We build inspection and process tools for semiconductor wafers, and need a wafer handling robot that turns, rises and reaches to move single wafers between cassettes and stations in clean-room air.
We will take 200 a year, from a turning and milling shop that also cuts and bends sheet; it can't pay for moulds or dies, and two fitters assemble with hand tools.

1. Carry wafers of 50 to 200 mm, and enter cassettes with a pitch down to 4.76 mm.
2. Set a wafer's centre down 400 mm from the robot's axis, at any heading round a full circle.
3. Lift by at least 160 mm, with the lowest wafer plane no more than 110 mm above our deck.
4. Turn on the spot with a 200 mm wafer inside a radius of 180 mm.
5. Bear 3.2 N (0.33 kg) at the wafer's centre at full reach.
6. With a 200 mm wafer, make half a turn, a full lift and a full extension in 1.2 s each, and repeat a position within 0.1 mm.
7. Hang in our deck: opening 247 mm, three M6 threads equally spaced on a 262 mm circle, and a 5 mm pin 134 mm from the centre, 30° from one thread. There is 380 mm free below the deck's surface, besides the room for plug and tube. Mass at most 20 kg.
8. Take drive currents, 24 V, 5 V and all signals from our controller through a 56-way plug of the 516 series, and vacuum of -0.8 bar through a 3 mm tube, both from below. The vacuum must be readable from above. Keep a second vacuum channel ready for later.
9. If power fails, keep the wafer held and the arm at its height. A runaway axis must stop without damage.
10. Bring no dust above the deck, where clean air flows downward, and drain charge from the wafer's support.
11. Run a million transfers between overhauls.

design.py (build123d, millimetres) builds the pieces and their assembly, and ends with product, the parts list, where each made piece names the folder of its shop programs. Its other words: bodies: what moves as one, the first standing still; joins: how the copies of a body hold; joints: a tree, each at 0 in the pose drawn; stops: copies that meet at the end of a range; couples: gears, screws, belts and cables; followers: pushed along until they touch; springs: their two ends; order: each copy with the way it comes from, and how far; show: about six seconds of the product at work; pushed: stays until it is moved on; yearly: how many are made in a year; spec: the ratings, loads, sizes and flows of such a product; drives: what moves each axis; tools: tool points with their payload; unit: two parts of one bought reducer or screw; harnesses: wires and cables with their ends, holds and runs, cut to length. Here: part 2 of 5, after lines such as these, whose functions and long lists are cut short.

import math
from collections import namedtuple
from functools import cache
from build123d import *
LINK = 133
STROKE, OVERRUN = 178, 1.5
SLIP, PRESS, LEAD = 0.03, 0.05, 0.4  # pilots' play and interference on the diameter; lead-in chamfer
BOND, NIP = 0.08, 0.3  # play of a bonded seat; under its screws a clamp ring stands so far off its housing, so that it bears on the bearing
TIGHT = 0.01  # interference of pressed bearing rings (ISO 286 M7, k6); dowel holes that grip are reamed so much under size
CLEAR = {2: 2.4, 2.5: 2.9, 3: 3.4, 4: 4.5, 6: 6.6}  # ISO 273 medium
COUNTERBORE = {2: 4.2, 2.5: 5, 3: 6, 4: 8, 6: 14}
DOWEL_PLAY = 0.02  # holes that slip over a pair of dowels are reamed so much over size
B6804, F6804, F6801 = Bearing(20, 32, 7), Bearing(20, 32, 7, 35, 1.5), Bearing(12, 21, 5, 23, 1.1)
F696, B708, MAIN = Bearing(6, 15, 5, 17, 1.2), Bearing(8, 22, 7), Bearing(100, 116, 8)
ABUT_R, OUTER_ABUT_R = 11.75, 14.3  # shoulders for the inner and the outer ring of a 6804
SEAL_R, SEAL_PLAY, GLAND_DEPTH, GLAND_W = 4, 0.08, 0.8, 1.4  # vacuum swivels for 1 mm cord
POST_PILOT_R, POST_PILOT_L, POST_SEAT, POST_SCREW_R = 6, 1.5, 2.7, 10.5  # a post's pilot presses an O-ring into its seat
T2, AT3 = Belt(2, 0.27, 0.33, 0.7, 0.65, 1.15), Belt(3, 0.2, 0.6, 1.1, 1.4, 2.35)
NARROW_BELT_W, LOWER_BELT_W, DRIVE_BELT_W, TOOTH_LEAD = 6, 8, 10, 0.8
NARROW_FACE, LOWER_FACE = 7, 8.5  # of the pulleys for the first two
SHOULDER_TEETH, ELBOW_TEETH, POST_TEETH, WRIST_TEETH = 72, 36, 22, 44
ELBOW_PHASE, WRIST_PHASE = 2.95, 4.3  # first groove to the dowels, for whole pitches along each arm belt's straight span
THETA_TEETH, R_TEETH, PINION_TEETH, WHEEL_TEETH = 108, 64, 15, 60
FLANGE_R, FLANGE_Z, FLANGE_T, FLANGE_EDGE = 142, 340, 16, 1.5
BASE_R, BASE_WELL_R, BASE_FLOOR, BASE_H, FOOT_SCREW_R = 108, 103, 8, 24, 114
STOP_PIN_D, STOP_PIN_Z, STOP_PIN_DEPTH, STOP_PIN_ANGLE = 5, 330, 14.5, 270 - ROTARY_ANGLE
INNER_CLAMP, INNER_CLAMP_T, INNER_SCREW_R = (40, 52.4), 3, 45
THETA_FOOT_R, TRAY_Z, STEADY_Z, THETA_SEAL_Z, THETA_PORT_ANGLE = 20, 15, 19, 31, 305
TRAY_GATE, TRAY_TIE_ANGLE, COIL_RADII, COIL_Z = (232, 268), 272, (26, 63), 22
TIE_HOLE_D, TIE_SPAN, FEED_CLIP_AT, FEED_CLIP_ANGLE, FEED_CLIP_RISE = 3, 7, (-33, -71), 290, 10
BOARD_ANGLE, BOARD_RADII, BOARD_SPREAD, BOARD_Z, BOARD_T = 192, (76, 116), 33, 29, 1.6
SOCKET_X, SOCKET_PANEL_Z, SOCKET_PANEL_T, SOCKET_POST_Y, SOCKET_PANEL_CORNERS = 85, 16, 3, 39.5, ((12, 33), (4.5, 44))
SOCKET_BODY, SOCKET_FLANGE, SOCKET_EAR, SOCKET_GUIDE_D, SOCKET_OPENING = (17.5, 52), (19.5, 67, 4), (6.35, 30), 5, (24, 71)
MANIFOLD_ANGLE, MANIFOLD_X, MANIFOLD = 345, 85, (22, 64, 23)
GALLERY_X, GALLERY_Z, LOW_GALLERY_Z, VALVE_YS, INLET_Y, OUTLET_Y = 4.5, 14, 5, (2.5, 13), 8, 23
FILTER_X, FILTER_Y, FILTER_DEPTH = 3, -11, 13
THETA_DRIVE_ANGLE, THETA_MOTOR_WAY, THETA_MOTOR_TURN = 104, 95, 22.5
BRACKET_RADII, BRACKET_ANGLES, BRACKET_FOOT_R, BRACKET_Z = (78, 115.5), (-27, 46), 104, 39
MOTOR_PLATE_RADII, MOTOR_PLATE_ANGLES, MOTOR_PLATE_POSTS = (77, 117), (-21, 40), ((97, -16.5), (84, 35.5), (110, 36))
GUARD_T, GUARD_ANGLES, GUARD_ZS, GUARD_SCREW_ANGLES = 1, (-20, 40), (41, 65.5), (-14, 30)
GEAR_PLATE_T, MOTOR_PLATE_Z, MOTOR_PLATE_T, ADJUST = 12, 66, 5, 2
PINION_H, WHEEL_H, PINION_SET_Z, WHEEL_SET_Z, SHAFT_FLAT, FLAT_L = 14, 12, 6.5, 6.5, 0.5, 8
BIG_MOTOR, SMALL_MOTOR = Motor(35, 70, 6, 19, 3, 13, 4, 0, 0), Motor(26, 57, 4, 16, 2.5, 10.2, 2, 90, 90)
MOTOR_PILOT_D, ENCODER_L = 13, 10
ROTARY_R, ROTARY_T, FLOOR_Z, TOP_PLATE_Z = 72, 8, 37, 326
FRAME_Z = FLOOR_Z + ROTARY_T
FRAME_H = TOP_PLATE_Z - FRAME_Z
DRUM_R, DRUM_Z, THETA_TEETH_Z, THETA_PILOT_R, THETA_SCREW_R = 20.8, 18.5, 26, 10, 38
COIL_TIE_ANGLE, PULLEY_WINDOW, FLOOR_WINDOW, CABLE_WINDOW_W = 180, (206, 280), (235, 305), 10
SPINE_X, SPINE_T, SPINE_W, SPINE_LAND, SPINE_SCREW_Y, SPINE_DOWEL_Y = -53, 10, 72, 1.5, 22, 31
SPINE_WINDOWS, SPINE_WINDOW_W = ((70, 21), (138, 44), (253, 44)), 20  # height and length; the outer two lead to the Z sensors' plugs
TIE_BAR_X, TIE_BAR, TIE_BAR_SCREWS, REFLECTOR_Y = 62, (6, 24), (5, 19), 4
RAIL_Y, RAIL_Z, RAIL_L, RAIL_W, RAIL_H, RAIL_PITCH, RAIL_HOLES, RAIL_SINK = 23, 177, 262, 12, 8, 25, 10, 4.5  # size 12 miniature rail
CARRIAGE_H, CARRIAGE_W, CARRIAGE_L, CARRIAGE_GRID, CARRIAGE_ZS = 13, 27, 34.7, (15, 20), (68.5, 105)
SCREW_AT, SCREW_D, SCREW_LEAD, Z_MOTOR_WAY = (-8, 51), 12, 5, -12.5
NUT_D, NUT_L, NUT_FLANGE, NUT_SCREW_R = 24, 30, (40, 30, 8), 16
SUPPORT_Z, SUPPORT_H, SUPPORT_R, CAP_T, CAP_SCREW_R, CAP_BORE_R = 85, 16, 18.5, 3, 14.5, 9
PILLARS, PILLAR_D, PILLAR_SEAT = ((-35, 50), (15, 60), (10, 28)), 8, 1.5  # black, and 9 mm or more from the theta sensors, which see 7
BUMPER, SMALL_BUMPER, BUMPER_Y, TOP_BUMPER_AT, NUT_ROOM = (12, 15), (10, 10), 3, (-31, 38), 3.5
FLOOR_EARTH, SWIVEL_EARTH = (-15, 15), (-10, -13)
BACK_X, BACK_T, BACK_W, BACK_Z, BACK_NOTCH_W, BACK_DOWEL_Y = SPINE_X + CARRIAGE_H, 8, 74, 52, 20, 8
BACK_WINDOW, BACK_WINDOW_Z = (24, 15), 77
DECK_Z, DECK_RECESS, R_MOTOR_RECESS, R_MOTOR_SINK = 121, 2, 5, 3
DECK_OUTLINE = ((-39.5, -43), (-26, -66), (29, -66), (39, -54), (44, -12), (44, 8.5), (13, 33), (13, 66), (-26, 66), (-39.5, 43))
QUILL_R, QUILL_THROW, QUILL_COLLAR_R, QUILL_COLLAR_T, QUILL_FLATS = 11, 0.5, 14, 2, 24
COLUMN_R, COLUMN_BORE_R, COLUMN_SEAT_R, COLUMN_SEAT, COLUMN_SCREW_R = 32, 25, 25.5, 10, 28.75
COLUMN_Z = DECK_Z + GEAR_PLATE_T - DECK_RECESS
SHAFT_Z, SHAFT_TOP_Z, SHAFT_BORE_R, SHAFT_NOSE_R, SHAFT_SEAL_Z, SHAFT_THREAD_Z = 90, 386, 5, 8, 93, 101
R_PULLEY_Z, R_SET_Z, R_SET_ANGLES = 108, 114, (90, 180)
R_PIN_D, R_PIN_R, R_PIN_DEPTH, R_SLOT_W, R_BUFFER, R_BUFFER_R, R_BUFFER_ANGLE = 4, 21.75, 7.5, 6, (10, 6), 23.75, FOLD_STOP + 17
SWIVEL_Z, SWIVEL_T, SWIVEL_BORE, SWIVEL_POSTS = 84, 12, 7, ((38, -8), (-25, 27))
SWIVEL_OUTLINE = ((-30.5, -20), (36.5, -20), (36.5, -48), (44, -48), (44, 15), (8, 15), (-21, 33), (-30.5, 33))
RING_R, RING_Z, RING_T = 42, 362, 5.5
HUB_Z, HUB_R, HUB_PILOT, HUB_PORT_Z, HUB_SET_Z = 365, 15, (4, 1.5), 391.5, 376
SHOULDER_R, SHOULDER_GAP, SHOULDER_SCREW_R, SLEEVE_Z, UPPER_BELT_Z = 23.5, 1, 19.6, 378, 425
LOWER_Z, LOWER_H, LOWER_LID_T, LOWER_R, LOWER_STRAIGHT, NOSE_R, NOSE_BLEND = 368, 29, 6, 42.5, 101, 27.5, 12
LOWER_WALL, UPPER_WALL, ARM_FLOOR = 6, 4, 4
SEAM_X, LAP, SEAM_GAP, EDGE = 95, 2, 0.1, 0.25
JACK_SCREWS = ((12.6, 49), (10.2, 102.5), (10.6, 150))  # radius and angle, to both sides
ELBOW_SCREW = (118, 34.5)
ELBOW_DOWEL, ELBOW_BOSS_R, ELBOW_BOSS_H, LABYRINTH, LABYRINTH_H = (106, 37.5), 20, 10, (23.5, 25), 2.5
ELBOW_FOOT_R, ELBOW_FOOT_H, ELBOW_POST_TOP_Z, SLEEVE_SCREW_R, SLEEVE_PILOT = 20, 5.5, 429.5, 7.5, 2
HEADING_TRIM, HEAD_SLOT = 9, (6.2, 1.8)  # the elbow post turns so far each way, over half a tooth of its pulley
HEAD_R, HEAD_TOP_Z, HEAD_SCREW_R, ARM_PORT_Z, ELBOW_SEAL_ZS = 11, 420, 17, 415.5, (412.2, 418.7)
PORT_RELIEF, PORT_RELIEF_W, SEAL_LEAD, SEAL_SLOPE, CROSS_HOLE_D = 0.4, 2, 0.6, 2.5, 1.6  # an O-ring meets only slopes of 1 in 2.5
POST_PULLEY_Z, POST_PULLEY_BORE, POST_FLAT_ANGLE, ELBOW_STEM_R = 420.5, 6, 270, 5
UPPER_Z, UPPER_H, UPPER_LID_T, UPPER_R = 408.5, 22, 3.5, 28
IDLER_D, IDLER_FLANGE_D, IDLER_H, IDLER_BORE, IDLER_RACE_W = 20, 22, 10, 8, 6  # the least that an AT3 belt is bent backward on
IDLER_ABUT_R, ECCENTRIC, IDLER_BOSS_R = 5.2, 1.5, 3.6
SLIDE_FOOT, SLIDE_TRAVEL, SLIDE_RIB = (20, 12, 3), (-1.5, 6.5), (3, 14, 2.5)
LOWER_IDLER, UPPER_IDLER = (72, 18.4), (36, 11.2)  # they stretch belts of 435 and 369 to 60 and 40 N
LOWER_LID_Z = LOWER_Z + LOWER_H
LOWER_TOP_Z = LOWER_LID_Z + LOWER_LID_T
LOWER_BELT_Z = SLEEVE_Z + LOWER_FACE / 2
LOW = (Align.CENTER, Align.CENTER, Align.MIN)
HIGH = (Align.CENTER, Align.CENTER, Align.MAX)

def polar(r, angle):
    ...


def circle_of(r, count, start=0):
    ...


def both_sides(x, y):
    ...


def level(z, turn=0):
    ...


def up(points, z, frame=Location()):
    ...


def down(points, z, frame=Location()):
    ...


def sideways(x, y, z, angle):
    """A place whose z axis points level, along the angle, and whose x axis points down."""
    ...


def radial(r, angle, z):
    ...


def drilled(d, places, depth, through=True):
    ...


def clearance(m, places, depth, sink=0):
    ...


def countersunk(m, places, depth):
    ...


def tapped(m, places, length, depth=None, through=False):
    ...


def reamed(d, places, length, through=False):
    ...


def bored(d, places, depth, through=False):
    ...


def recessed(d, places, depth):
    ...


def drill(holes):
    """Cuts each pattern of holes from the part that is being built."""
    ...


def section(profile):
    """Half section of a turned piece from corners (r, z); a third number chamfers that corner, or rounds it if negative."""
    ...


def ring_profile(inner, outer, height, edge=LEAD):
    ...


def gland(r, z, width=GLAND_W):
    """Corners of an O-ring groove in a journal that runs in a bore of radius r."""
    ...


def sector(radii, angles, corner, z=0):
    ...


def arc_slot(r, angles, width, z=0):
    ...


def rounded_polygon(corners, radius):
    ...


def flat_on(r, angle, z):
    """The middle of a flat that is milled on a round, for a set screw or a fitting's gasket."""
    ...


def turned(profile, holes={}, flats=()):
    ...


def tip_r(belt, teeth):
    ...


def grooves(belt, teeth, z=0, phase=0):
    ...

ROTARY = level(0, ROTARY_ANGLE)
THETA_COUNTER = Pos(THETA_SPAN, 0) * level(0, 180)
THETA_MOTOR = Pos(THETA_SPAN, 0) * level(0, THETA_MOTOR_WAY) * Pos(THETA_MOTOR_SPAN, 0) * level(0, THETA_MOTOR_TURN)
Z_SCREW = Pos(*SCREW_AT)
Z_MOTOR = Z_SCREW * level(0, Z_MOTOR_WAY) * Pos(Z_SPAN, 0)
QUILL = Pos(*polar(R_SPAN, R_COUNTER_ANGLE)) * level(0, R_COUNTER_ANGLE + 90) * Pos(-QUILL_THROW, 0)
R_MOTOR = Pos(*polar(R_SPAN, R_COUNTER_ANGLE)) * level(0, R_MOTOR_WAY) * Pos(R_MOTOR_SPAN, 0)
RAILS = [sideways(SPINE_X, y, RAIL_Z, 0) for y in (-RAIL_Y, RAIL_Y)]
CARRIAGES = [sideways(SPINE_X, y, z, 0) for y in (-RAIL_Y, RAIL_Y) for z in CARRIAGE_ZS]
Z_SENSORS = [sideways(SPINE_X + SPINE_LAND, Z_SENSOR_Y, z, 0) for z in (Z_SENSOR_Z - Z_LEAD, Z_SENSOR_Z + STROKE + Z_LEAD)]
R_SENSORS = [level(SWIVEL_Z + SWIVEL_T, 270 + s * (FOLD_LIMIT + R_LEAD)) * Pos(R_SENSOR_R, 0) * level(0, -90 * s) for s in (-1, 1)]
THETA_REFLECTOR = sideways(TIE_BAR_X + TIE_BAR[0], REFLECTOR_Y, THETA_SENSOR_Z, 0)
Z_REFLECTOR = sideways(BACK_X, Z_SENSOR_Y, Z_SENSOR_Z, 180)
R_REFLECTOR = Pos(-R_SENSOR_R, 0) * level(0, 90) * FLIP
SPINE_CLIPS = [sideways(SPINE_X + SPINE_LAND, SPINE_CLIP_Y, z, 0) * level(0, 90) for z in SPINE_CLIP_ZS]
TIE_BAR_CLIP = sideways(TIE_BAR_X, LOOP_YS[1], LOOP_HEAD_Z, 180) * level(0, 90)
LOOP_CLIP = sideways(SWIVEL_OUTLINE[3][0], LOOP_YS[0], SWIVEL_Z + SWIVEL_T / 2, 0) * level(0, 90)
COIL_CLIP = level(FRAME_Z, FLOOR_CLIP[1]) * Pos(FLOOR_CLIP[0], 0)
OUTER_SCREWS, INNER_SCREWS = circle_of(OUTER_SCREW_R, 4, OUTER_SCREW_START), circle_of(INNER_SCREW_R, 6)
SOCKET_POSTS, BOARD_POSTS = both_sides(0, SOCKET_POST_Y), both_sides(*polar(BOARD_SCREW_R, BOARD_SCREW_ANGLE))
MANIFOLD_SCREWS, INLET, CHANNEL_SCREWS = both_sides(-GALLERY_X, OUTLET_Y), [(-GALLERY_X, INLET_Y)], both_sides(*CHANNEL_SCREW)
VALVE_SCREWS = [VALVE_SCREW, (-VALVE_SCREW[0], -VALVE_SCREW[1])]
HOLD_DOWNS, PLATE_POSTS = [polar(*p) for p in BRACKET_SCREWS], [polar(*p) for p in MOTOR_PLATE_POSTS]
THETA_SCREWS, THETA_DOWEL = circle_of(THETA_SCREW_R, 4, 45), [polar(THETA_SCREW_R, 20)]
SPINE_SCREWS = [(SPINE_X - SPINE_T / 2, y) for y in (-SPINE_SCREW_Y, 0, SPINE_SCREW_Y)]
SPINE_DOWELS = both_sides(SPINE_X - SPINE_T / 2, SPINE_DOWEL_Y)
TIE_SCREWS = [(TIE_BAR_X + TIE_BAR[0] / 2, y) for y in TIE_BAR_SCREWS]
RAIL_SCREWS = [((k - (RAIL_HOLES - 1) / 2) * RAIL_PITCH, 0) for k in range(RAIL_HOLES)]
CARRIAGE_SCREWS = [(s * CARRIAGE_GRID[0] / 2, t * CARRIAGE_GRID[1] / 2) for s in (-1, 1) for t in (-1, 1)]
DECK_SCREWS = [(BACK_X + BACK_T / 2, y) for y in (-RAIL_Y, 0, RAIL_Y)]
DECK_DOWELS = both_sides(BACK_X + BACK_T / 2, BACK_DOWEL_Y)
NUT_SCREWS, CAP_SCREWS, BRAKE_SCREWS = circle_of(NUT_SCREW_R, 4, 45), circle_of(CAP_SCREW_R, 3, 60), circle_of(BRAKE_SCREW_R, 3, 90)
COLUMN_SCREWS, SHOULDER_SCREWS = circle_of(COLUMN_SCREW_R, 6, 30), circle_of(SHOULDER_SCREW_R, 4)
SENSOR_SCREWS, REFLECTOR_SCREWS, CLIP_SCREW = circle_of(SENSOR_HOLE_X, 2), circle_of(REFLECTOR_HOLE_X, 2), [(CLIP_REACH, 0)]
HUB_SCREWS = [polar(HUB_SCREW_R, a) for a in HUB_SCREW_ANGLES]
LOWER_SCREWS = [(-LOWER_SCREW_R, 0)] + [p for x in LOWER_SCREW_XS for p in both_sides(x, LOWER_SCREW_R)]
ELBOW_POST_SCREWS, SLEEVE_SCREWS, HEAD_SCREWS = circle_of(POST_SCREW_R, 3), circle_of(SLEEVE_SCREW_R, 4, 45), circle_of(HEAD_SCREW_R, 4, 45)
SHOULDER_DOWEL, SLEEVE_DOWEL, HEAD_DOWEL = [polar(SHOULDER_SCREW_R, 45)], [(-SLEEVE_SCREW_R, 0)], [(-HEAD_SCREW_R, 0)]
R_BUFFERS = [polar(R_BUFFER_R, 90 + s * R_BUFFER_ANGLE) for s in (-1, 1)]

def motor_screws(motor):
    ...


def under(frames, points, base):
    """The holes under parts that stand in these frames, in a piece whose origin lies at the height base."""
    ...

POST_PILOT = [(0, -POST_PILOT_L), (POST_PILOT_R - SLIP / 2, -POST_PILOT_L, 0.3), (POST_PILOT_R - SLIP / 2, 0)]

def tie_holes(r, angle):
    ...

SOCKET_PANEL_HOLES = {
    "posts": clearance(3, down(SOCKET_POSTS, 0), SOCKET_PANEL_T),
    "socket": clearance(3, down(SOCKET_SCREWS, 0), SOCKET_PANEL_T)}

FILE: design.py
def make_socket_panel():
    side = [(x, -y) for x, y in SOCKET_PANEL_CORNERS[::-1]] + list(SOCKET_PANEL_CORNERS)
    with BuildPart() as panel:
        with BuildSketch():
            add(rounded_polygon(side + [(-x, -y) for x, y in side], 3))
            RectangleRounded(SOCKET_BODY[0] + 0.5, SOCKET_BODY[1] + 0.5, 1, mode=Mode.SUBTRACT)
            SlotCenterToCenter(2 * SOCKET_EAR[1], SOCKET_GUIDE_D + 0.5, rotation=90, mode=Mode.SUBTRACT)
        extrude(amount=SOCKET_PANEL_T)
        drill(SOCKET_PANEL_HOLES)
    return panel.part


BOARD_SCREWS = BOARD_POSTS + both_sides(SOCKET_X, SOCKET_POST_Y)
BOARD_HOLES = {"screws": drilled(3.2, up(BOARD_SCREWS, BOARD_T), BOARD_T)}


def board_outline():
    return sector(BOARD_RADII, (-BOARD_SPREAD, BOARD_SPREAD), 2)


def make_junction_board():
    with BuildPart() as board:
        extrude(board_outline(), BOARD_T, dir=(0, 0, 1))
        drill(BOARD_HOLES)
    return board.part


MANIFOLD_END = MANIFOLD[1] / 2
VALVE_PLACES = up([(0, y) for y in VALVE_YS], MANIFOLD[2])


def gallery(side, x, z, to):
    """Drilled from the end on this side to just past the y that it serves."""
    return tapped(5, [sideways(x, side * MANIFOLD_END, z, 90 * side)], 5, MANIFOLD_END - side * to + 1)


GALLERIES = {
    "supply gallery": gallery(1, -GALLERY_X, GALLERY_Z, VALVE_YS[0]), "spare outlet": gallery(1, GALLERY_X, GALLERY_Z, VALVE_YS[1]),
    "low gallery": gallery(-1, GALLERY_X, LOW_GALLERY_Z, VALVE_YS[0]), "arm outlet": gallery(-1, FILTER_X, GALLERY_Z, FILTER_Y - 4)}
MANIFOLD_HOLES = {
    "filter": tapped(10, up([(FILTER_X, FILTER_Y)], MANIFOLD[2]), 6.6, FILTER_DEPTH - 1),
    "filter's nose": drilled(4, up([(FILTER_X, FILTER_Y)], MANIFOLD[2]), MANIFOLD[2] - LOW_GALLERY_Z, False),
    "work port": drilled(2, under(VALVE_PLACES[:1], [(GALLERY_X, 0)], 0), MANIFOLD[2] - LOW_GALLERY_Z, False),
    "valve ports": drilled(2, under(VALVE_PLACES, circle_of(GALLERY_X, 2), 0)[1:], MANIFOLD[2] - GALLERY_Z, False),
    "valves": tapped(2, under(VALVE_PLACES, VALVE_SCREWS, 0), 5),
    "switch outlets": tapped(5, up([(FILTER_X, -OUTLET_Y), (GALLERY_X, OUTLET_Y)], MANIFOLD[2]), 5, MANIFOLD[2] - GALLERY_Z),
    "inlet": tapped(5, down(INLET, 0), 5, GALLERY_Z),
    "screws": tapped(3, down(MANIFOLD_SCREWS, 0), 4.5, 5.5),
    **GALLERIES}


# Air from the arm passes its switch's outlet, the filter, the low gallery and only then the valve; air that the valve lets in goes back through the filter too.
def make_manifold(holes=MANIFOLD_HOLES):
    with BuildPart() as manifold:
        with BuildSketch():
            RectangleRounded(*MANIFOLD[:2], 1)
        extrude(amount=MANIFOLD[2])
        drill(holes)
    return manifold.part


# ======== Theta drive ========
def countershaft_seat(frame, z):
    """One bore for both flanged bearings, with a recess for each flange."""
    return {"countershaft": bored(F696.od - TIGHT, up([(0, 0)], z + GEAR_PLATE_T - F696.flange_t, frame), GEAR_PLATE_T - F696.flange_t, True),
            "upper bearing flange": recessed(F696.flange + 0.5, up([(0, 0)], z + GEAR_PLATE_T, frame), F696.flange_t),
            "lower bearing flange": recessed(F696.flange + 0.5, down([(0, 0)], z, frame), F696.flange_t)}


def motor_slots(frame, motor, z=0):
    """Slots in which a motor slides to tighten its belt."""
    with BuildSketch(Plane.XY.offset(z)) as slots:
        with Locations(frame):
            SlotCenterToCenter(ADJUST, MOTOR_PILOT_D + 0.2)
            with Locations(motor_screws(motor)):
                SlotCenterToCenter(ADJUST, motor.screw + 0.6)
    return slots.sketch


BRACKET_FOOT = BRACKET_Z - BASE_H
BRACKET_H = BRACKET_FOOT + GEAR_PLATE_T
BRACKET_HOLES = {
    **countershaft_seat(THETA_COUNTER, BRACKET_FOOT),
    "hold-down": drilled(5.5, up(HOLD_DOWNS, BRACKET_H), BRACKET_H),  # wide, to tighten the theta belt; they lie clear of the motor plate
    "guard": tapped(3, [radial(BRACKET_RADII[1], a, BRACKET_FOOT + GEAR_PLATE_T / 2) for a in GUARD_SCREW_ANGLES], 6),
    "standoffs": tapped(4, up(PLATE_POSTS, BRACKET_H), 7.5)}


def make_theta_bracket(holes=BRACKET_HOLES):
    with BuildPart() as bracket:
        extrude(sector(BRACKET_RADII, BRACKET_ANGLES, 4), BRACKET_H, dir=(0, 0, 1))
        Cylinder(BRACKET_FOOT_R, BRACKET_FOOT, align=LOW, mode=Mode.SUBTRACT)
        drill(holes)
    return bracket.part


MOTOR_PLATE_HOLES = {"motor": countersunk(3, down(motor_screws(BIG_MOTOR), 0, THETA_MOTOR), MOTOR_PLATE_T)}  # flush, 3.5 over the belt


def make_theta_motor_plate(holes=MOTOR_PLATE_HOLES):  # slides with its motor to tighten the belt, and is locked from above
    with BuildPart() as plate:
        with BuildSketch():
            add(sector(MOTOR_PLATE_RADII, MOTOR_PLATE_ANGLES, 4))
            with Locations(THETA_MOTOR):
                Circle(MOTOR_PILOT_D / 2 + 0.1, mode=Mode.SUBTRACT)
            with Locations(PLATE_POSTS):
                SlotCenterToCenter(ADJUST, CLEAR[4], rotation=THETA_MOTOR_WAY, mode=Mode.SUBTRACT)
        extrude(amount=MOTOR_PLATE_T)
        drill(holes)
    return plate.part


def make_belt_guard():  # keeps a finger that comes through a vent from the theta motor's belt
    with BuildPart() as guard:
        extrude(sector((BRACKET_RADII[1], BRACKET_RADII[1] + GUARD_T), GUARD_ANGLES, 0, GUARD_ZS[0] - BASE_H), GUARD_ZS[1] - GUARD_ZS[0], dir=(0, 0, 1))
        with Locations(BRACKET_HOLES["guard"].places):
            Cylinder(CLEAR[3] / 2, 4 * GUARD_T, mode=Mode.SUBTRACT)
    return guard.part


COUNTER_L = PINION_H + GEAR_PLATE_T + WHEEL_H
COUNTER_PROFILE = [(0, 0), (F696.bore / 2, 0, LEAD), (F696.bore / 2, COUNTER_L, LEAD), (0, COUNTER_L)]
COUNTER_FLAT_ZS = (PINION_SET_Z, COUNTER_L - WHEEL_H + WHEEL_SET_Z)


def make_countershaft():
    return turned(COUNTER_PROFILE, flats=[flat_on(F696.bore / 2, 0, z) for z in COUNTER_FLAT_ZS])


WHEEL_R = tip_r(T2, WHEEL_TEETH)
WHEEL_PROFILE = [(F696.bore / 2, 0, 0.3), (4.4, 0), (4.4, 1), (WHEEL_R, 1), (WHEEL_R, WHEEL_H, TOOTH_LEAD), (F696.bore / 2, WHEEL_H)]
WHEEL_HOLES = {"set screw": tapped(4, [radial(WHEEL_R, 0, WHEEL_SET_Z)], WHEEL_R - 2.2, through=True)}


def make_counter_pulley(holes=WHEEL_HOLES):
    with BuildPart() as wheel:
        revolve(section(WHEEL_PROFILE), Axis.Z)
        extrude(grooves(T2, WHEEL_TEETH), WHEEL_H, mode=Mode.SUBTRACT)
        drill(holes)
    return wheel.part


# ======== Rotary unit ========
THETA_PULLEY_H, SEAT_6804_R = FLOOR_Z - DRUM_Z, (B6804.od - TIGHT) / 2
THETA_PULLEY_PROFILE = [
    (SEAT_6804_R, 0, LEAD), (DRUM_R, 0, LEAD), (DRUM_R, THETA_TEETH_Z - DRUM_Z), (tip_r(AT3, THETA_TEETH), THETA_TEETH_Z - DRUM_Z),
    (tip_r(AT3, THETA_TEETH), THETA_PULLEY_H, TOOTH_LEAD), (THETA_PILOT_R - SLIP / 2, THETA_PULLEY_H), (THETA_PILOT_R - SLIP / 2, FRAME_Z - DRUM_Z, LEAD),
    (2.1, FRAME_Z - DRUM_Z), (2.1, THETA_SEAL_Z + 4 - DRUM_Z), (SEAL_R, THETA_SEAL_Z + 4 - DRUM_Z), (SEAL_R, B6804.width + 1, 0.6), (OUTER_ABUT_R, B6804.width + 1),
    (OUTER_ABUT_R, STEADY_Z + B6804.width - DRUM_Z), (SEAT_6804_R, STEADY_Z + B6804.width - DRUM_Z)]
THETA_PULLEY_HOLES = {
    "floor": tapped(4, up(THETA_SCREWS, THETA_PULLEY_H), FLOOR_Z - THETA_TEETH_Z, through=True),
    "dowel": reamed(3 - TIGHT, up(THETA_DOWEL, THETA_PULLEY_H), 4),
    "cable tie": drilled(TIE_HOLE_D, up(tie_holes(COIL_RADII[0], COIL_TIE_ANGLE), THETA_PULLEY_H - 8), FLOOR_Z - THETA_TEETH_Z - 8),
    "tie well": recessed(12, up([polar(COIL_RADII[0], COIL_TIE_ANGLE)], THETA_PULLEY_H), 8),
    "port": tapped(5, up([(0, 0)], FRAME_Z - DRUM_Z), 5)}


def make_theta_pulley(holes=THETA_PULLEY_HOLES):  # its drum is the core of the cable coil
    with BuildPart() as pulley:
        revolve(section(THETA_PULLEY_PROFILE), Axis.Z)
        extrude(grooves(AT3, THETA_TEETH), THETA_PULLEY_H, mode=Mode.SUBTRACT)
        extrude(arc_slot(COIL_RADII[0], PULLEY_WINDOW, CABLE_WINDOW_W), THETA_PULLEY_H, dir=(0, 0, 1), mode=Mode.SUBTRACT)
        drill(holes)
    return pulley.part


FLOOR_HOLES = {
    "pilot": bored(2 * THETA_PILOT_R, up([(0, 0)], ROTARY_T), ROTARY_T, True),
    "pulley": clearance(4, up(THETA_SCREWS, ROTARY_T), ROTARY_T, 4.2),
    "pulley dowel": reamed(3, up(THETA_DOWEL, ROTARY_T), ROTARY_T, True),
    "spine dowels": reamed(3 + DOWEL_PLAY, up(SPINE_DOWELS, ROTARY_T), ROTARY_T, True),
    "pillar seats": bored(PILLAR_D, up(PILLARS, ROTARY_T), PILLAR_SEAT),
    "pillars": clearance(4, down(PILLARS, 0), ROTARY_T - PILLAR_SEAT, 4.2),
    "way to the cable tie": drilled(9, up([polar(COIL_RADII[0], COIL_TIE_ANGLE)], ROTARY_T), ROTARY_T),
    "earth": tapped(3, up([FLOOR_EARTH], ROTARY_T), ROTARY_T, through=True),
    "brake": tapped(3, up(BRAKE_SCREWS, ROTARY_T, Z_SCREW), ROTARY_T, through=True),
    "bumper": tapped(3, up([(BACK_X + BACK_T / 2, BUMPER_Y)], ROTARY_T), ROTARY_T, through=True),
    "clip": tapped(3, under([COIL_CLIP], CLIP_SCREW, FLOOR_Z), ROTARY_T, through=True),
    "spine": clearance(4, down(SPINE_SCREWS, 0), ROTARY_T, 4.2),
    "tie bar": clearance(3, down(TIE_SCREWS, 0), ROTARY_T, 3.2)}


def make_rotary_floor(holes=FLOOR_HOLES):
    with BuildPart() as floor:
        Cylinder(ROTARY_R, ROTARY_T, align=LOW)
        extrude(arc_slot(COIL_RADII[0], FLOOR_WINDOW, CABLE_WINDOW_W), ROTARY_T, dir=(0, 0, 1), mode=Mode.SUBTRACT)
        drill(holes)
    return floor.part


SPINE_HOLES = {
    "rails": tapped(3, under(RAILS, RAIL_SCREWS, FRAME_Z), SPINE_T, through=True),
    "sensors": tapped(2, under(Z_SENSORS, SENSOR_SCREWS, FRAME_Z), 5),
    "clips": tapped(3, under(SPINE_CLIPS, CLIP_SCREW, FRAME_Z), 6),
    "foot": tapped(4, down(SPINE_SCREWS, 0), 9.5), "head": tapped(4, up(SPINE_SCREWS, FRAME_H), 9.5),
    "foot dowels": reamed(3 - TIGHT, down(SPINE_DOWELS, 0), 4), "head dowels": reamed(3 - TIGHT, up(SPINE_DOWELS, FRAME_H), 4)}


def make_spine(holes=SPINE_HOLES):
    with BuildPart() as spine:
        with BuildSketch():
            with Locations((SPINE_X, 0)):
                Rectangle(SPINE_T, SPINE_W, align=(Align.MAX, Align.CENTER))
            with Locations((SPINE_X, RAIL_W / 2 - RAIL_Y)):  # the master rail lies against this land; the other floats
                Rectangle(SPINE_LAND, 2 * RAIL_Y - RAIL_W - 0.5, align=Align.MIN)
        extrude(amount=FRAME_H)
        with BuildSketch(Plane.YZ):
            for z, length in SPINE_WINDOWS:
                with Locations((0, z - FRAME_Z)):
                    SlotOverall(length, SPINE_WINDOW_W, rotation=90)
        extrude(amount=-ROTARY_R, mode=Mode.SUBTRACT)
        drill(holes)
    return spine.part


TIE_BAR_HOLES = {
    "clip": tapped(3, under([TIE_BAR_CLIP], CLIP_SCREW, FRAME_Z), TIE_BAR[0], through=True),
    "reflector": tapped(2, under([THETA_REFLECTOR], REFLECTOR_SCREWS, FRAME_Z), TIE_BAR[0], through=True),
    "foot": tapped(3, down(TIE_SCREWS, 0), 8.5), "head": tapped(3, up(TIE_SCREWS, FRAME_H), 8.5)}


def make_tie_bar(holes=TIE_BAR_HOLES):
    with BuildPart() as bar:
        with Locations((TIE_BAR_X, 0)):
            Box(*TIE_BAR, FRAME_H, align=Align.MIN)
        drill(holes)
    return bar.part


JOURNAL_Z = FLANGE_Z - TOP_PLATE_Z
TOP_PLATE_H = JOURNAL_Z + MAIN.width
RELIEF_ANGLES, RELIEF_DEPTH = (230, 305), 4
TOP_BUMPER_SEAT = DECK_Z + GEAR_PLATE_T + STROKE + OVERRUN + BUMPER[1] - TOP_PLATE_Z
TOP_PLATE_PROFILE = [
    (COLUMN_R + 2, 0, LEAD), (ROTARY_R, 0, LEAD), (ROTARY_R, ROTARY_T, LEAD), (INNER_CLAMP[1], ROTARY_T), (INNER_CLAMP[1], JOURNAL_Z, 0.3), (MAIN.bore / 2, JOURNAL_Z),
    (MAIN.bore / 2, TOP_PLATE_H, LEAD), (INNER_CLAMP[0], TOP_PLATE_H, LEAD), (INNER_CLAMP[0], JOURNAL_Z), (COLUMN_R + 2, JOURNAL_Z, LEAD)]
TOP_PLATE_HOLES = {
    "clamp ring": tapped(3, up(INNER_SCREWS, TOP_PLATE_H), 6),
    "spine": clearance(4, up(SPINE_SCREWS, ROTARY_T), ROTARY_T, 4.2),
    "dowels": reamed(3 + DOWEL_PLAY, down(SPINE_DOWELS, 0), ROTARY_T, True),
    "tie bar": clearance(3, up(TIE_SCREWS, ROTARY_T), ROTARY_T, 3.2),
    "driver access": drilled(10, up(OUTER_SCREWS, ROTARY_T, ROTARY.inverse()), ROTARY_T),
    "room for the ball nut": recessed(NUT_D + 2, down([SCREW_AT], 0), NUT_ROOM),
    "bumper seat": recessed(BUMPER[0] + 2, down([TOP_BUMPER_AT], 0), TOP_BUMPER_SEAT),
    "bumper": tapped(3, down([TOP_BUMPER_AT], TOP_BUMPER_SEAT), 7),
    "stop pin": reamed(STOP_PIN_D - 2 * TIGHT, [radial(ROTARY_R, STOP_PIN_ANGLE, STOP_PIN_Z - TOP_PLATE_Z)], STOP_PIN_DEPTH)}


def make_top_plate(holes=TOP_PLATE_HOLES):
    with BuildPart() as plate:
        revolve(section(TOP_PLATE_PROFILE), Axis.Z)
        extrude(sector((COLUMN_R, ROTARY_R + 1), RELIEF_ANGLES, 0), RELIEF_DEPTH, dir=(0, 0, 1), mode=Mode.SUBTRACT)  # room for the R drive while the bumper gives
        drill(holes)
    return plate.part


INNER_CLAMP_PROFILE = [(INNER_CLAMP[0], NIP, 0.3), (MAIN.bore / 2 + 0.1, NIP), (MAIN.bore / 2 + 0.1, 0), *ring_profile(*INNER_CLAMP, INNER_CLAMP_T, 0.3)[1:]]
INNER_CLAMP_HOLES = {"screws": countersunk(3, up(INNER_SCREWS, INNER_CLAMP_T), INNER_CLAMP_T)}


def make_inner_clamp_ring(holes=INNER_CLAMP_HOLES):
    return turned(INNER_CLAMP_PROFILE, holes)


PILLAR_L = SUPPORT_Z - FRAME_Z + 2 * PILLAR_SEAT
PILLAR_PROFILE = [(0, 0), ((PILLAR_D - SLIP) / 2, 0, 0.3), ((PILLAR_D - SLIP) / 2, PILLAR_L, 0.3), (0, PILLAR_L)]
PILLAR_HOLES = {"ends": tapped(4, down([(0, 0)], 0) + up([(0, 0)], PILLAR_L), 11)}


def make_pillar(holes=PILLAR_HOLES):  # its ends sit in bored seats, and so locate the ball screw's bearings to the dowelled spine
    return turned(PILLAR_PROFILE, holes)

SUPPORT_HOLES = {
    "pillar seats": bored(PILLAR_D, down(PILLARS, 0), PILLAR_SEAT),
    "bearings": bored(B708.od, up([SCREW_AT], SUPPORT_H), 2 * B708.width),
    "locknut": drilled(2 * CAP_BORE_R, up([SCREW_AT], SUPPORT_H), SUPPORT_H),
    "cap": tapped(3, up(CAP_SCREWS, SUPPORT_H, Z_SCREW), 6),
    "pillars": clearance(4, up(PILLARS, MOTOR_PLATE_T), MOTOR_PLATE_T)}
SUPPORT_OUTLINE = ((-41, 44), (-17, 33), (7, 21.5), (47, 22), (55, 47), (22, 69.5), (-17, 71), (-41, 56))


def make_screw_support(holes=SUPPORT_HOLES):
    with BuildPart() as support:
        extrude(rounded_polygon(SUPPORT_OUTLINE, 6), MOTOR_PLATE_T)
        with Locations(Z_SCREW):
            Cylinder(SUPPORT_R, SUPPORT_H, align=LOW)
        extrude(motor_slots(Z_MOTOR, BIG_MOTOR), MOTOR_PLATE_T, mode=Mode.SUBTRACT)
        drill(holes)
    return support.part


BEARING_CAP_PROFILE = [(CAP_BORE_R, 0, 0.3), (B708.od / 2 - 0.1, 0), (B708.od / 2 - 0.1, NIP), (SUPPORT_R, NIP, 0.3), *ring_profile(CAP_BORE_R, SUPPORT_R, CAP_T, 0.3)[2:]]
BEARING_CAP_HOLES = {"screws": clearance(3, up(CAP_SCREWS, CAP_T), CAP_T)}


def make_bearing_cap(holes=BEARING_CAP_HOLES):
    return turned(BEARING_CAP_PROFILE, holes)


# ======== Lift and R drive ========
BACK_H = DECK_Z - BACK_Z
BACK_HOLES = {
    "carriages": clearance(3, under([c * level(CARRIAGE_H + BACK_T) for c in CARRIAGES], CARRIAGE_SCREWS, BACK_Z), BACK_T, 5),
    "reflector": tapped(2, under([Z_REFLECTOR], REFLECTOR_SCREWS, BACK_Z), BACK_T, through=True),
    "deck": tapped(4, up(DECK_SCREWS, BACK_H), 9.5),
    "dowels": reamed(3 - TIGHT, up(DECK_DOWELS, BACK_H), 4)}


def make_back_plate(holes=BACK_HOLES):
    with BuildPart() as plate:
        with BuildSketch(Plane.YZ.offset(BACK_X)):
            Rectangle(BACK_W, BACK_H, align=(Align.CENTER, Align.MIN))
            RectangleRounded(BACK_NOTCH_W, 2 * (FRAME_Z + SMALL_BUMPER[1] + OVERRUN - BACK_Z), 2.2, mode=Mode.SUBTRACT)  # lands on the lower bumper
            with Locations((0, BACK_WINDOW_Z - BACK_Z)):  # leads to the lower Z sensor's plug
                SlotOverall(*BACK_WINDOW, rotation=90, mode=Mode.SUBTRACT)
        extrude(amount=BACK_T)
        drill(holes)
    return plate.part


QUILL_H = GEAR_PLATE_T - F696.flange_t
QUILL_PROFILE = [(0, -QUILL_COLLAR_T), (QUILL_COLLAR_R, -QUILL_COLLAR_T, 0.3), (QUILL_COLLAR_R, 0, 0.3), (QUILL_R - SLIP / 2, 0),
                 (QUILL_R - SLIP / 2, QUILL_H, LEAD), (0, QUILL_H)]
QUILL_HOLES = {
    "countershaft": bored(F696.od - TIGHT, down([(QUILL_THROW, 0)], F696.flange_t), QUILL_H - F696.flange_t, True),
    "lower bearing flange": recessed(F696.flange + 2, down([(QUILL_THROW, 0)], -QUILL_COLLAR_T), QUILL_COLLAR_T + F696.flange_t)}


def make_quill(holes=QUILL_HOLES):  # holds the R countershaft off centre: turned by its flats, it tightens the R belt
    with BuildPart() as quill:
        revolve(section(QUILL_PROFILE), Axis.Z)
        Box(QUILL_FLATS, 2 * QUILL_FLATS, 2 * GEAR_PLATE_T, mode=Mode.INTERSECT)
        drill(holes)
    return quill.part


QUILL_EDGE = Edge.make_line(*DECK_OUTLINE[:2])  # the deck's edge through which the quill is clamped
QUILL_EDGE_R = round(QUILL_EDGE.distance_to(QUILL.position), 2)
QUILL_CLAMP = Pos(QUILL.position) * radial(0, math.degrees(math.atan2(-(QUILL_EDGE % 0).X, (QUILL_EDGE % 0).Y)), GEAR_PLATE_T / 2)
DECK_HOLES = {
    "column seat": bored(2 * COLUMN_R + SLIP, up([(0, 0)], GEAR_PLATE_T), DECK_RECESS),
    "shaft bearing": bored(F6804.od - TIGHT, up([(0, 0)], GEAR_PLATE_T - DECK_RECESS), GEAR_PLATE_T - DECK_RECESS, True),
    "shaft bearing flange": recessed(F6804.flange + 0.5, down([(0, 0)], 0), F6804.flange_t),
    "ball nut": drilled(NUT_D + 0.5, up([SCREW_AT], GEAR_PLATE_T), GEAR_PLATE_T),
    "quill": bored(2 * QUILL_R, up([(0, 0)], GEAR_PLATE_T, QUILL), GEAR_PLATE_T, True),
    "quill screw": tapped(4, [QUILL_CLAMP * level(QUILL_EDGE_R)], QUILL_EDGE_R - QUILL_R + 0.5, through=True),
    "nut screws": clearance(4, up(NUT_SCREWS, GEAR_PLATE_T, Z_SCREW), GEAR_PLATE_T),
    "back plate": clearance(4, up(DECK_SCREWS, GEAR_PLATE_T), GEAR_PLATE_T),
    "dowels": reamed(3 + DOWEL_PLAY, up(DECK_DOWELS, GEAR_PLATE_T), GEAR_PLATE_T, True),
    "column": clearance(3, down(COLUMN_SCREWS, 0), GEAR_PLATE_T - DECK_RECESS, 4),
    "standoffs": tapped(4, down(SWIVEL_POSTS, 0), GEAR_PLATE_T, through=True)}


def make_lift_deck(holes=DECK_HOLES):
    with BuildPart() as deck:
        extrude(rounded_polygon(DECK_OUTLINE, 7), GEAR_PLATE_T)
        extrude(motor_slots(R_MOTOR, SMALL_MOTOR), GEAR_PLATE_T, mode=Mode.SUBTRACT)
        with BuildSketch():
            with Locations(R_MOTOR):
                SlotCenterToCenter(ADJUST, SMALL_MOTOR.d + 1)
        extrude(amount=R_MOTOR_RECESS, mode=Mode.SUBTRACT)
        with BuildSketch(Plane.XY.offset(GEAR_PLATE_T)):  # the motor's screws lie under its belt
            with Locations(up(motor_screws(SMALL_MOTOR), 0, R_MOTOR)):
                SlotCenterToCenter(ADJUST, COUNTERBORE[SMALL_MOTOR.screw])
        extrude(amount=-R_MOTOR_SINK, mode=Mode.SUBTRACT)
        with BuildSketch():  # way of the R pulley's stop pin, with a buffer's seat at each end
            add(arc_slot(R_PIN_R, (0, 180), R_SLOT_W))
            with Locations(R_BUFFERS):
                Circle(R_BUFFER[0] / 2)
        extrude(amount=R_BUFFER[1], mode=Mode.SUBTRACT)
        drill(holes)
    return deck.part


COLUMN_L = RING_Z - COLUMN_Z
COLUMN_PROFILE = [(COLUMN_BORE_R, 0), (COLUMN_R, 0, LEAD), (COLUMN_R, COLUMN_L, LEAD), (COLUMN_SEAT_R, COLUMN_L, 0.3),
                  (COLUMN_SEAT_R, COLUMN_L - COLUMN_SEAT), (COLUMN_BORE_R, COLUMN_L - COLUMN_SEAT)]
COLUMN_HOLES = {"ring": tapped(3, up(COLUMN_SCREWS, COLUMN_L), 7), "deck": tapped(3, down(COLUMN_SCREWS, 0), 7)}


def make_column(holes=COLUMN_HOLES):
    return turned(COLUMN_PROFILE, holes)


COLUMN_PLUG_H = COLUMN_SEAT + HUB_Z - RING_Z
COLUMN_PLUG_PROFILE = [
    (OUTER_ABUT_R, 0), (COLUMN_SEAT_R - BOND / 2, 0, 0.3), (COLUMN_SEAT_R - BOND / 2, COLUMN_SEAT), (SHOULDER_R - SLIP / 2, COLUMN_SEAT),
    (SHOULDER_R - SLIP / 2, COLUMN_PLUG_H, LEAD), (SEAT_6804_R, COLUMN_PLUG_H, 0.3), (SEAT_6804_R, COLUMN_PLUG_H - B6804.width), (OUTER_ABUT_R, COLUMN_PLUG_H - B6804.width)]
COLUMN_PLUG_HOLES = {"pulley": tapped(3, up(SHOULDER_SCREWS, COLUMN_PLUG_H), 7), "dowel": reamed(3 - TIGHT, up(SHOULDER_DOWEL, COLUMN_PLUG_H), 4)}


def make_column_plug(holes=COLUMN_PLUG_HOLES):  # seat of the upper shoulder bearing, clocked by a jig and bonded in with retaining compound
    return turned(COLUMN_PLUG_PROFILE, holes)


RING_PROFILE = ring_profile(SHOULDER_R, RING_R, RING_T, 0.3)
RING_HOLES = {"screws": clearance(3, up(COLUMN_SCREWS, RING_T), RING_T, 3.2)}


def make_shoulder_ring(holes=RING_HOLES):
    return turned(RING_PROFILE, holes)


SHOULDER_NECK = SLEEVE_Z - HUB_Z
SHOULDER_H = SHOULDER_NECK + LOWER_FACE
SHOULDER_PROFILE = [(HUB_R + 0.4, 0), (SHOULDER_R - SLIP / 2, 0, LEAD), (SHOULDER_R - SLIP / 2, SHOULDER_NECK), (tip_r(AT3, SHOULDER_TEETH), SHOULDER_NECK),
                    (tip_r(AT3, SHOULDER_TEETH), SHOULDER_H, TOOTH_LEAD), (HUB_R + 0.4, SHOULDER_H, 0.3)]
SHOULDER_HOLES = {"screws": clearance(3, up(SHOULDER_SCREWS, SHOULDER_H), SHOULDER_H, 7.5), "dowel": reamed(3, down(SHOULDER_DOWEL, 0), 4.5)}


def make_shoulder_pulley(holes=SHOULDER_HOLES):  # stands still on the column while the link turns round it
    with BuildPart() as pulley:
        revolve(section(SHOULDER_PROFILE), Axis.Z)
        extrude(grooves(AT3, SHOULDER_TEETH, SHOULDER_NECK), LOWER_FACE, mode=Mode.SUBTRACT)
        drill(holes)
    return pulley.part


SHAFT_L = SHAFT_TOP_Z - SHAFT_Z
SHAFT_PROFILE = [(SHAFT_BORE_R, 0), (SHAFT_NOSE_R - SEAL_PLAY, 0, LEAD), *gland(SHAFT_NOSE_R, SHAFT_SEAL_Z - SHAFT_Z), (SHAFT_NOSE_R - SEAL_PLAY, SHAFT_THREAD_Z - SHAFT_Z),
                 (B6804.bore / 2, SHAFT_THREAD_Z - SHAFT_Z, 0.7), (B6804.bore / 2, SHAFT_L, 0.7), (SHAFT_BORE_R, SHAFT_L)]
SHAFT_FLATS = [(a, R_SET_Z - SHAFT_Z) for a in R_SET_ANGLES] + [(180, HUB_SET_Z - SHAFT_Z)]  # angle, height


def make_r_shaft():  # its bore carries the vacuum
    return turned(SHAFT_PROFILE, flats=[flat_on(B6804.bore / 2, *flat) for flat in SHAFT_FLATS])


HUB_H, HUB_BORE_R = LOWER_LID_Z - HUB_Z, (B6804.bore - 0.03) / 2
HUB_SEAT = SHAFT_TOP_Z + GLAND_DEPTH - HUB_Z
HUB_PROFILE = [
    (HUB_BORE_R, 0, LEAD), (ABUT_R, 0), (ABUT_R, 0.8), (HUB_R, 0.8, 0.3), (HUB_R, HUB_H, 0.3), (HUB_PILOT[0] - 0.05, HUB_H),
    (HUB_PILOT[0] - 0.05, HUB_H + HUB_PILOT[1], 0.3), (0, HUB_H + HUB_PILOT[1]), (0, HUB_SEAT), (SHAFT_NOSE_R, HUB_SEAT), (SHAFT_NOSE_R, SHAFT_TOP_Z - HUB_Z),
    (HUB_BORE_R, SHAFT_TOP_Z - HUB_Z)]
HUB_HOLES = {
    "passage": drilled(4, down([(0, 0)], HUB_SEAT), 6, False),
    "lid": tapped(2.5, up(HUB_SCREWS, HUB_H), 7),
    "port": tapped(3, [flat_on(HUB_R, 0, HUB_PORT_Z - HUB_Z)], 4, HUB_R - SHAFT_FLAT),
    "set screw": tapped(4, [radial(HUB_R, 180, HUB_SET_Z - HUB_Z)], 6, through=True)}


def make_r_hub(holes=HUB_HOLES):  # pressed on the shaft against an O-ring, and locked by a set screw on a flat
    return turned(HUB_PROFILE, holes, HUB_HOLES["port"].places)


R_PULLEY_H = DECK_Z - R_PULLEY_Z
R_PULLEY_FACE, R_PULLEY_R = R_PULLEY_H - 1.5, tip_r(AT3, R_TEETH)
R_PULLEY_PROFILE = [((B6804.bore + SLIP) / 2, 0), (R_PULLEY_R, 0, TOOTH_LEAD), (R_PULLEY_R, R_PULLEY_FACE), (ABUT_R, R_PULLEY_FACE),
                    (ABUT_R, R_PULLEY_H), ((B6804.bore + SLIP) / 2, R_PULLEY_H, LEAD)]
R_PULLEY_HOLES = {
    "reflector": tapped(2, under([R_REFLECTOR], REFLECTOR_SCREWS, 0), 6),
    "stop pin": reamed(R_PIN_D - 2 * TIGHT, up([(R_PIN_R, 0)], R_PULLEY_FACE), R_PIN_DEPTH),
    "set screws": tapped(5, [radial(R_PULLEY_R, a, R_SET_Z - R_PULLEY_Z) for a in R_SET_ANGLES], R_PULLEY_R - B6804.bore / 2 + 0.5, through=True)}


def make_r_pulley(holes=R_PULLEY_HOLES):  # once the nut has set the bearings, two set screws on flats lock it without play
    with BuildPart() as pulley:
        revolve(section(R_PULLEY_PROFILE), Axis.Z)
        extrude(grooves(AT3, R_TEETH), R_PULLEY_FACE, mode=Mode.SUBTRACT)
        drill(holes)
    return pulley.part


SWIVEL_HOLES = {
    "seal bore": bored(2 * SHAFT_NOSE_R, up([(0, 0)], SWIVEL_T), SWIVEL_BORE),
    "port": tapped(5, down([(0, 0)], 0), SWIVEL_T - SWIVEL_BORE, through=True),
    "standoffs": clearance(4, down(SWIVEL_POSTS, 0), SWIVEL_T, 6),
    "sensors": tapped(2, under(R_SENSORS, SENSOR_SCREWS, SWIVEL_Z), 5),
    "earth": tapped(3, down([SWIVEL_EARTH], 0), 7),
    "clip": tapped(3, under([LOOP_CLIP], CLIP_SCREW, SWIVEL_Z), SWIVEL_OUTLINE[3][0] - SWIVEL_OUTLINE[2][0], through=True)}


def make_swivel_plate(holes=SWIVEL_HOLES):  # feeds the R shaft with vacuum, and carries its sensors and the cable loop
    with BuildPart() as plate:
        extrude(rounded_polygon(SWIVEL_OUTLINE, 3), SWIVEL_T)
        drill(holes)
    return plate.part


# ======== Arm ========
def lower_outline():
    with BuildSketch() as outline:
        with Locations((LOWER_STRAIGHT / 2, 0)):
            SlotCenterToCenter(LOWER_STRAIGHT, 2 * LOWER_R)
        with Locations((LINK, 0)):
            Circle(NOSE_R)
        fillet(outline.vertices().filter_by(lambda v: abs(v.X - LINK) < 5), NOSE_BLEND)
    return outline.sketch


def idler_screw(at):
    return [(at[0] + ECCENTRIC, at[1])]


UPPER_BOSS_H = UPPER_BELT_Z - IDLER_RACE_W / 2 - UPPER_Z
SLIDE_WAY = Pos(LOWER_IDLER[0], LOWER_IDLER[1] + sum(SLIDE_TRAVEL) / 2)
LOWER_HOLES = {
    "lid": tapped(2, up(LOWER_SCREWS, LOWER_H), 7),
    "elbow cover": tapped(2.5, up(both_sides(*ELBOW_SCREW), LOWER_H), 8),
    "dowels": reamed(2, up(both_sides(*ELBOW_DOWEL), LOWER_H), 3),
    "post seat": bored(2 * POST_PILOT_R, up([(LINK, 0)], ARM_FLOOR), POST_SEAT)}


def setting_slots(width):
    """Slots for the screws of idler slide and elbow post, which are set from below with the arm closed."""
    with BuildSketch() as slots:
        with Locations(SLIDE_WAY):
            SlotCenterToCenter(SLIDE_TRAVEL[1] - SLIDE_TRAVEL[0], width, rotation=90)
        trim = arc_slot(POST_SCREW_R, (-HEADING_TRIM, HEADING_TRIM), width)
        with Locations((LINK, 0)), PolarLocations(0, len(ELBOW_POST_SCREWS)):
            add(trim)
    return slots.sketch


def make_lower_link(holes=LOWER_HOLES, slots=((CLEAR[3], ARM_FLOOR), HEAD_SLOT)):
    wide, narrow, knee = LOWER_R - LOWER_WALL, NOSE_R - LOWER_WALL, SEAM_X - 3
    lean = math.degrees(math.acos((wide - narrow) / (LINK - knee)))
    (x0, y0), (x1, y1) = polar(wide, lean), polar(narrow, lean)
    with BuildPart() as link:
        extrude(lower_outline(), LOWER_H)
        chamfer(link.edges().filter_by(Plane.XY), EDGE)
        with BuildSketch(Plane.XY.offset(ARM_FLOOR)):  # belt room
            with Locations((knee / 2, 0)):
                SlotCenterToCenter(knee, 2 * wide)
            with Locations((LINK, 0)):
                Circle(narrow)
            Polygon((knee + x0, -y0), (LINK + x1, -y1), (LINK + x1, y1), (knee + x0, y0), align=None)
        extrude(amount=LOWER_H, mode=Mode.SUBTRACT)
        Cylinder(SHOULDER_R + SHOULDER_GAP, ARM_FLOOR, align=LOW, mode=Mode.SUBTRACT)
        with BuildSketch(Plane.XY.offset(ARM_FLOOR)):  # ribs that guide the idler slide
            with Locations(SLIDE_WAY), GridLocations(SLIDE_FOOT[1] + 0.2 + SLIDE_RIB[0], 0, 2, 1):
                RectangleRounded(*SLIDE_RIB[:2], 1)
        extrude(amount=SLIDE_RIB[2])
        for width, depth in slots:
            extrude(setting_slots(width), depth, dir=(0, 0, 1), mode=Mode.SUBTRACT)
        drill(holes)
    return link.part


SLIDE_SEAT = LOWER_BELT_Z - IDLER_RACE_W / 2 - LOWER_Z - ARM_FLOOR
SLIDE_H = SLIDE_SEAT + IDLER_RACE_W
SLIDE_PROFILE = [(0, 0), (SLIDE_FOOT[0] / 2, 0, 0.3), (SLIDE_FOOT[0] / 2, SLIDE_FOOT[2], 0.3), (IDLER_ABUT_R, SLIDE_FOOT[2]), (IDLER_ABUT_R, SLIDE_SEAT),
                 ((IDLER_BORE + TIGHT) / 2, SLIDE_SEAT), ((IDLER_BORE + TIGHT) / 2, SLIDE_H, 0.3), (0, SLIDE_H)]
SLIDE_HOLES = {"screw": tapped(3, down([(0, 0)], 0), 7)}


def make_idler_slide(holes=SLIDE_HOLES):  # drawn along by its screw's head to tighten the lower belt; its foot keeps the slot shut
    with BuildPart() as slide:
        revolve(section(SLIDE_PROFILE), Axis.Z)
        Box(SLIDE_FOOT[1], 2 * SLIDE_FOOT[0], SLIDE_H, align=LOW, mode=Mode.INTERSECT)
        drill(holes)
    return slide.part


def lap_section(gap):
    """Side view of all that lies on the shoulder's side of the lapped seam between the two lids."""
    x, step = SEAM_X + gap, LOWER_LID_T - LAP
    with BuildSketch(Plane.XZ) as side:
        Polygon((-LINK, 0), (x - LAP, 0), (x - LAP, step), (x, step), (x, LOWER_LID_T), (-LINK, LOWER_LID_T), align=None)
    return side.sketch


LOWER_LID_HOLES = {
    "rim": countersunk(2, up(LOWER_SCREWS, LOWER_LID_T), LOWER_LID_T),
    "hub": countersunk(2.5, up(HUB_SCREWS, LOWER_LID_T), LOWER_LID_T),
    "levelling": tapped(3, up([polar(r, s * a) for r, a in JACK_SCREWS for s in (-1, 1)], LOWER_LID_T), LOWER_LID_T, through=True),
    "pilot": bored(2 * HUB_PILOT[0], down([(0, 0)], 0), HUB_PILOT[1] + 0.5)}


def make_lower_lid(holes=LOWER_LID_HOLES):  # carries the link on the hub: three screws pull, six push
    with BuildPart() as lid:
        extrude(lower_outline(), LOWER_LID_T)
        extrude(lap_section(0), LINK, both=True, mode=Mode.INTERSECT)
        chamfer(lid.edges().group_by(Axis.Z)[-1], EDGE)
        drill(holes)
    return lid.part


ELBOW_COVER_HOLES = {
    "screws": clearance(2.5, up(both_sides(*ELBOW_SCREW), LOWER_LID_T), LOWER_LID_T, 2.7),
    "dowels": reamed(2 + DOWEL_PLAY, down(both_sides(*ELBOW_DOWEL), 0), 3.3),
    "bearings": bored(F6804.od - TIGHT, down([(LINK, 0)], F6804.flange_t - ELBOW_BOSS_H), ELBOW_BOSS_H + LOWER_LID_T - F6804.flange_t, True),
    "upper flange": recessed(F6804.flange + 0.5, up([(LINK, 0)], LOWER_LID_T), F6804.flange_t),
    "lower flange": recessed(F6804.flange + 0.5, down([(LINK, 0)], -ELBOW_BOSS_H), F6804.flange_t)}


def make_elbow_cover(holes=ELBOW_COVER_HOLES):  # holds both elbow bearings
    with BuildPart() as cover:
        extrude(lower_outline(), LOWER_LID_T)
        extrude(lap_section(SEAM_GAP), LINK, both=True, mode=Mode.SUBTRACT)
        chamfer(cover.edges().group_by(Axis.Z)[-1], EDGE)
        with Locations((LINK, 0)):
            Cylinder(ELBOW_BOSS_R, ELBOW_BOSS_H, align=HIGH)
        with BuildSketch(Plane.XY.offset(LOWER_LID_T)):  # labyrinth lip
            with Locations((LINK, 0)):
                Circle(LABYRINTH[1])
                Circle(LABYRINTH[0], mode=Mode.SUBTRACT)
        extrude(amount=LABYRINTH_H)
        drill(holes)
    return cover.part


ELBOW_POST_Z = LOWER_Z + ARM_FLOOR
ELBOW_POST_H, ELBOW_STEM_H = ELBOW_POST_TOP_Z - ELBOW_POST_Z, LOWER_TOP_Z + 1 - ELBOW_POST_Z
ELBOW_POST_PROFILE = [
    *POST_PILOT, (ELBOW_FOOT_R, 0, LEAD), (ELBOW_FOOT_R, ELBOW_FOOT_H, LEAD), (ELBOW_STEM_R, ELBOW_FOOT_H), (ELBOW_STEM_R, ELBOW_STEM_H, LEAD),
    (SEAL_R - SEAL_PLAY, ELBOW_STEM_H), *gland(SEAL_R, ELBOW_SEAL_ZS[0] - ELBOW_POST_Z),
    *gland(SEAL_R, ARM_PORT_Z - ELBOW_POST_Z, 2), *gland(SEAL_R, ELBOW_SEAL_ZS[1] - ELBOW_POST_Z), (SEAL_R - SEAL_PLAY, POST_PULLEY_Z - ELBOW_POST_Z),
    ((POST_PULLEY_BORE - SLIP) / 2, POST_PULLEY_Z - ELBOW_POST_Z), ((POST_PULLEY_BORE - SLIP) / 2, ELBOW_POST_H, LEAD), (0, ELBOW_POST_H)]
ELBOW_POST_HOLES = {
    "passage": drilled(4, down([(0, 0)], -POST_PILOT_L), ARM_PORT_Z + 1 + POST_PILOT_L - ELBOW_POST_Z, False),
    "screws": tapped(3, down(ELBOW_POST_SCREWS, 0), ELBOW_FOOT_H, through=True),
    "port": tapped(3, [flat_on(ELBOW_FOOT_R, 180, ELBOW_FOOT_H / 2)], 4, ELBOW_FOOT_R - SHAFT_FLAT),
    "cross hole": drilled(CROSS_HOLE_D, [radial(SEAL_R, 180, ARM_PORT_Z - ELBOW_POST_Z)], SEAL_R, False)}


def make_elbow_post(holes=ELBOW_POST_HOLES):  # turned in its slots, it trims the paddle's heading; its foot carries the slack lower belt
    with BuildPart() as post:
        add(turned(ELBOW_POST_PROFILE, flats=ELBOW_POST_HOLES["port"].places))
        with Locations((*polar(POST_PULLEY_BORE - SHAFT_FLAT, POST_FLAT_ANGLE), POST_PULLEY_Z - ELBOW_POST_Z)):  # flat for the pulley's set screw
            Box(POST_PULLEY_BORE, POST_PULLEY_BORE, 2 * NARROW_FACE, align=LOW, mode=Mode.SUBTRACT)
        drill(holes)
    return post.part


SLEEVE_H = LOWER_TOP_Z + SLEEVE_PILOT - SLEEVE_Z
SLEEVE_SEAT, SLEEVE_NECK_R = LOWER_LID_Z - ELBOW_BOSS_H - SLEEVE_Z, 11.5
SLEEVE_PROFILE = [(ELBOW_STEM_R + 0.25, 0, LEAD), (tip_r(AT3, ELBOW_TEETH), 0, TOOTH_LEAD), (tip_r(AT3, ELBOW_TEETH), LOWER_FACE), (SLEEVE_NECK_R, LOWER_FACE),
                  (SLEEVE_NECK_R, SLEEVE_SEAT), (F6804.bore / 2, SLEEVE_SEAT), (F6804.bore / 2, SLEEVE_H, LEAD), (ELBOW_STEM_R + 0.25, SLEEVE_H)]
SLEEVE_HOLES = {"hub": tapped(2.5, up(SLEEVE_SCREWS, SLEEVE_H), 9), "dowel": reamed(2, up(SLEEVE_DOWEL, SLEEVE_H), 3)}


def make_elbow_pulley(holes=SLEEVE_HOLES):
    with BuildPart() as pulley:
        revolve(section(SLEEVE_PROFILE), Axis.Z)
        extrude(grooves(AT3, ELBOW_TEETH, 0, ELBOW_PHASE), LOWER_FACE, mode=Mode.SUBTRACT)
        drill(holes)
    return pulley.part


ELBOW_SPACER_PROFILE = ring_profile(F6804.bore / 2 + 0.05, ABUT_R, ELBOW_BOSS_H + LOWER_LID_T - 2 * F6804.width, 0.2)


def make_elbow_spacer():  # faced to suit the cover, it sets the elbow bearings' preload; the hub clamps it and stays off the sleeve's end
    return turned(ELBOW_SPACER_PROFILE)


ELBOW_HUB_H, ELBOW_HUB_FACE, ELBOW_HUB_RECESS = HEAD_TOP_Z - LOWER_TOP_Z, UPPER_Z - LOWER_TOP_Z, SLEEVE_PILOT + NIP
ELBOW_PORT_H, RELIEF_FLANK = ARM_PORT_Z - LOWER_TOP_Z, [(SEAL_R, PORT_RELIEF_W / 2 + SEAL_SLOPE * PORT_RELIEF), (SEAL_R + PORT_RELIEF, PORT_RELIEF_W / 2)]
ELBOW_HUB_RELIEF = [(r, ELBOW_PORT_H + z) for r, z in RELIEF_FLANK] + [(r, ELBOW_PORT_H - z) for r, z in RELIEF_FLANK[::-1]]
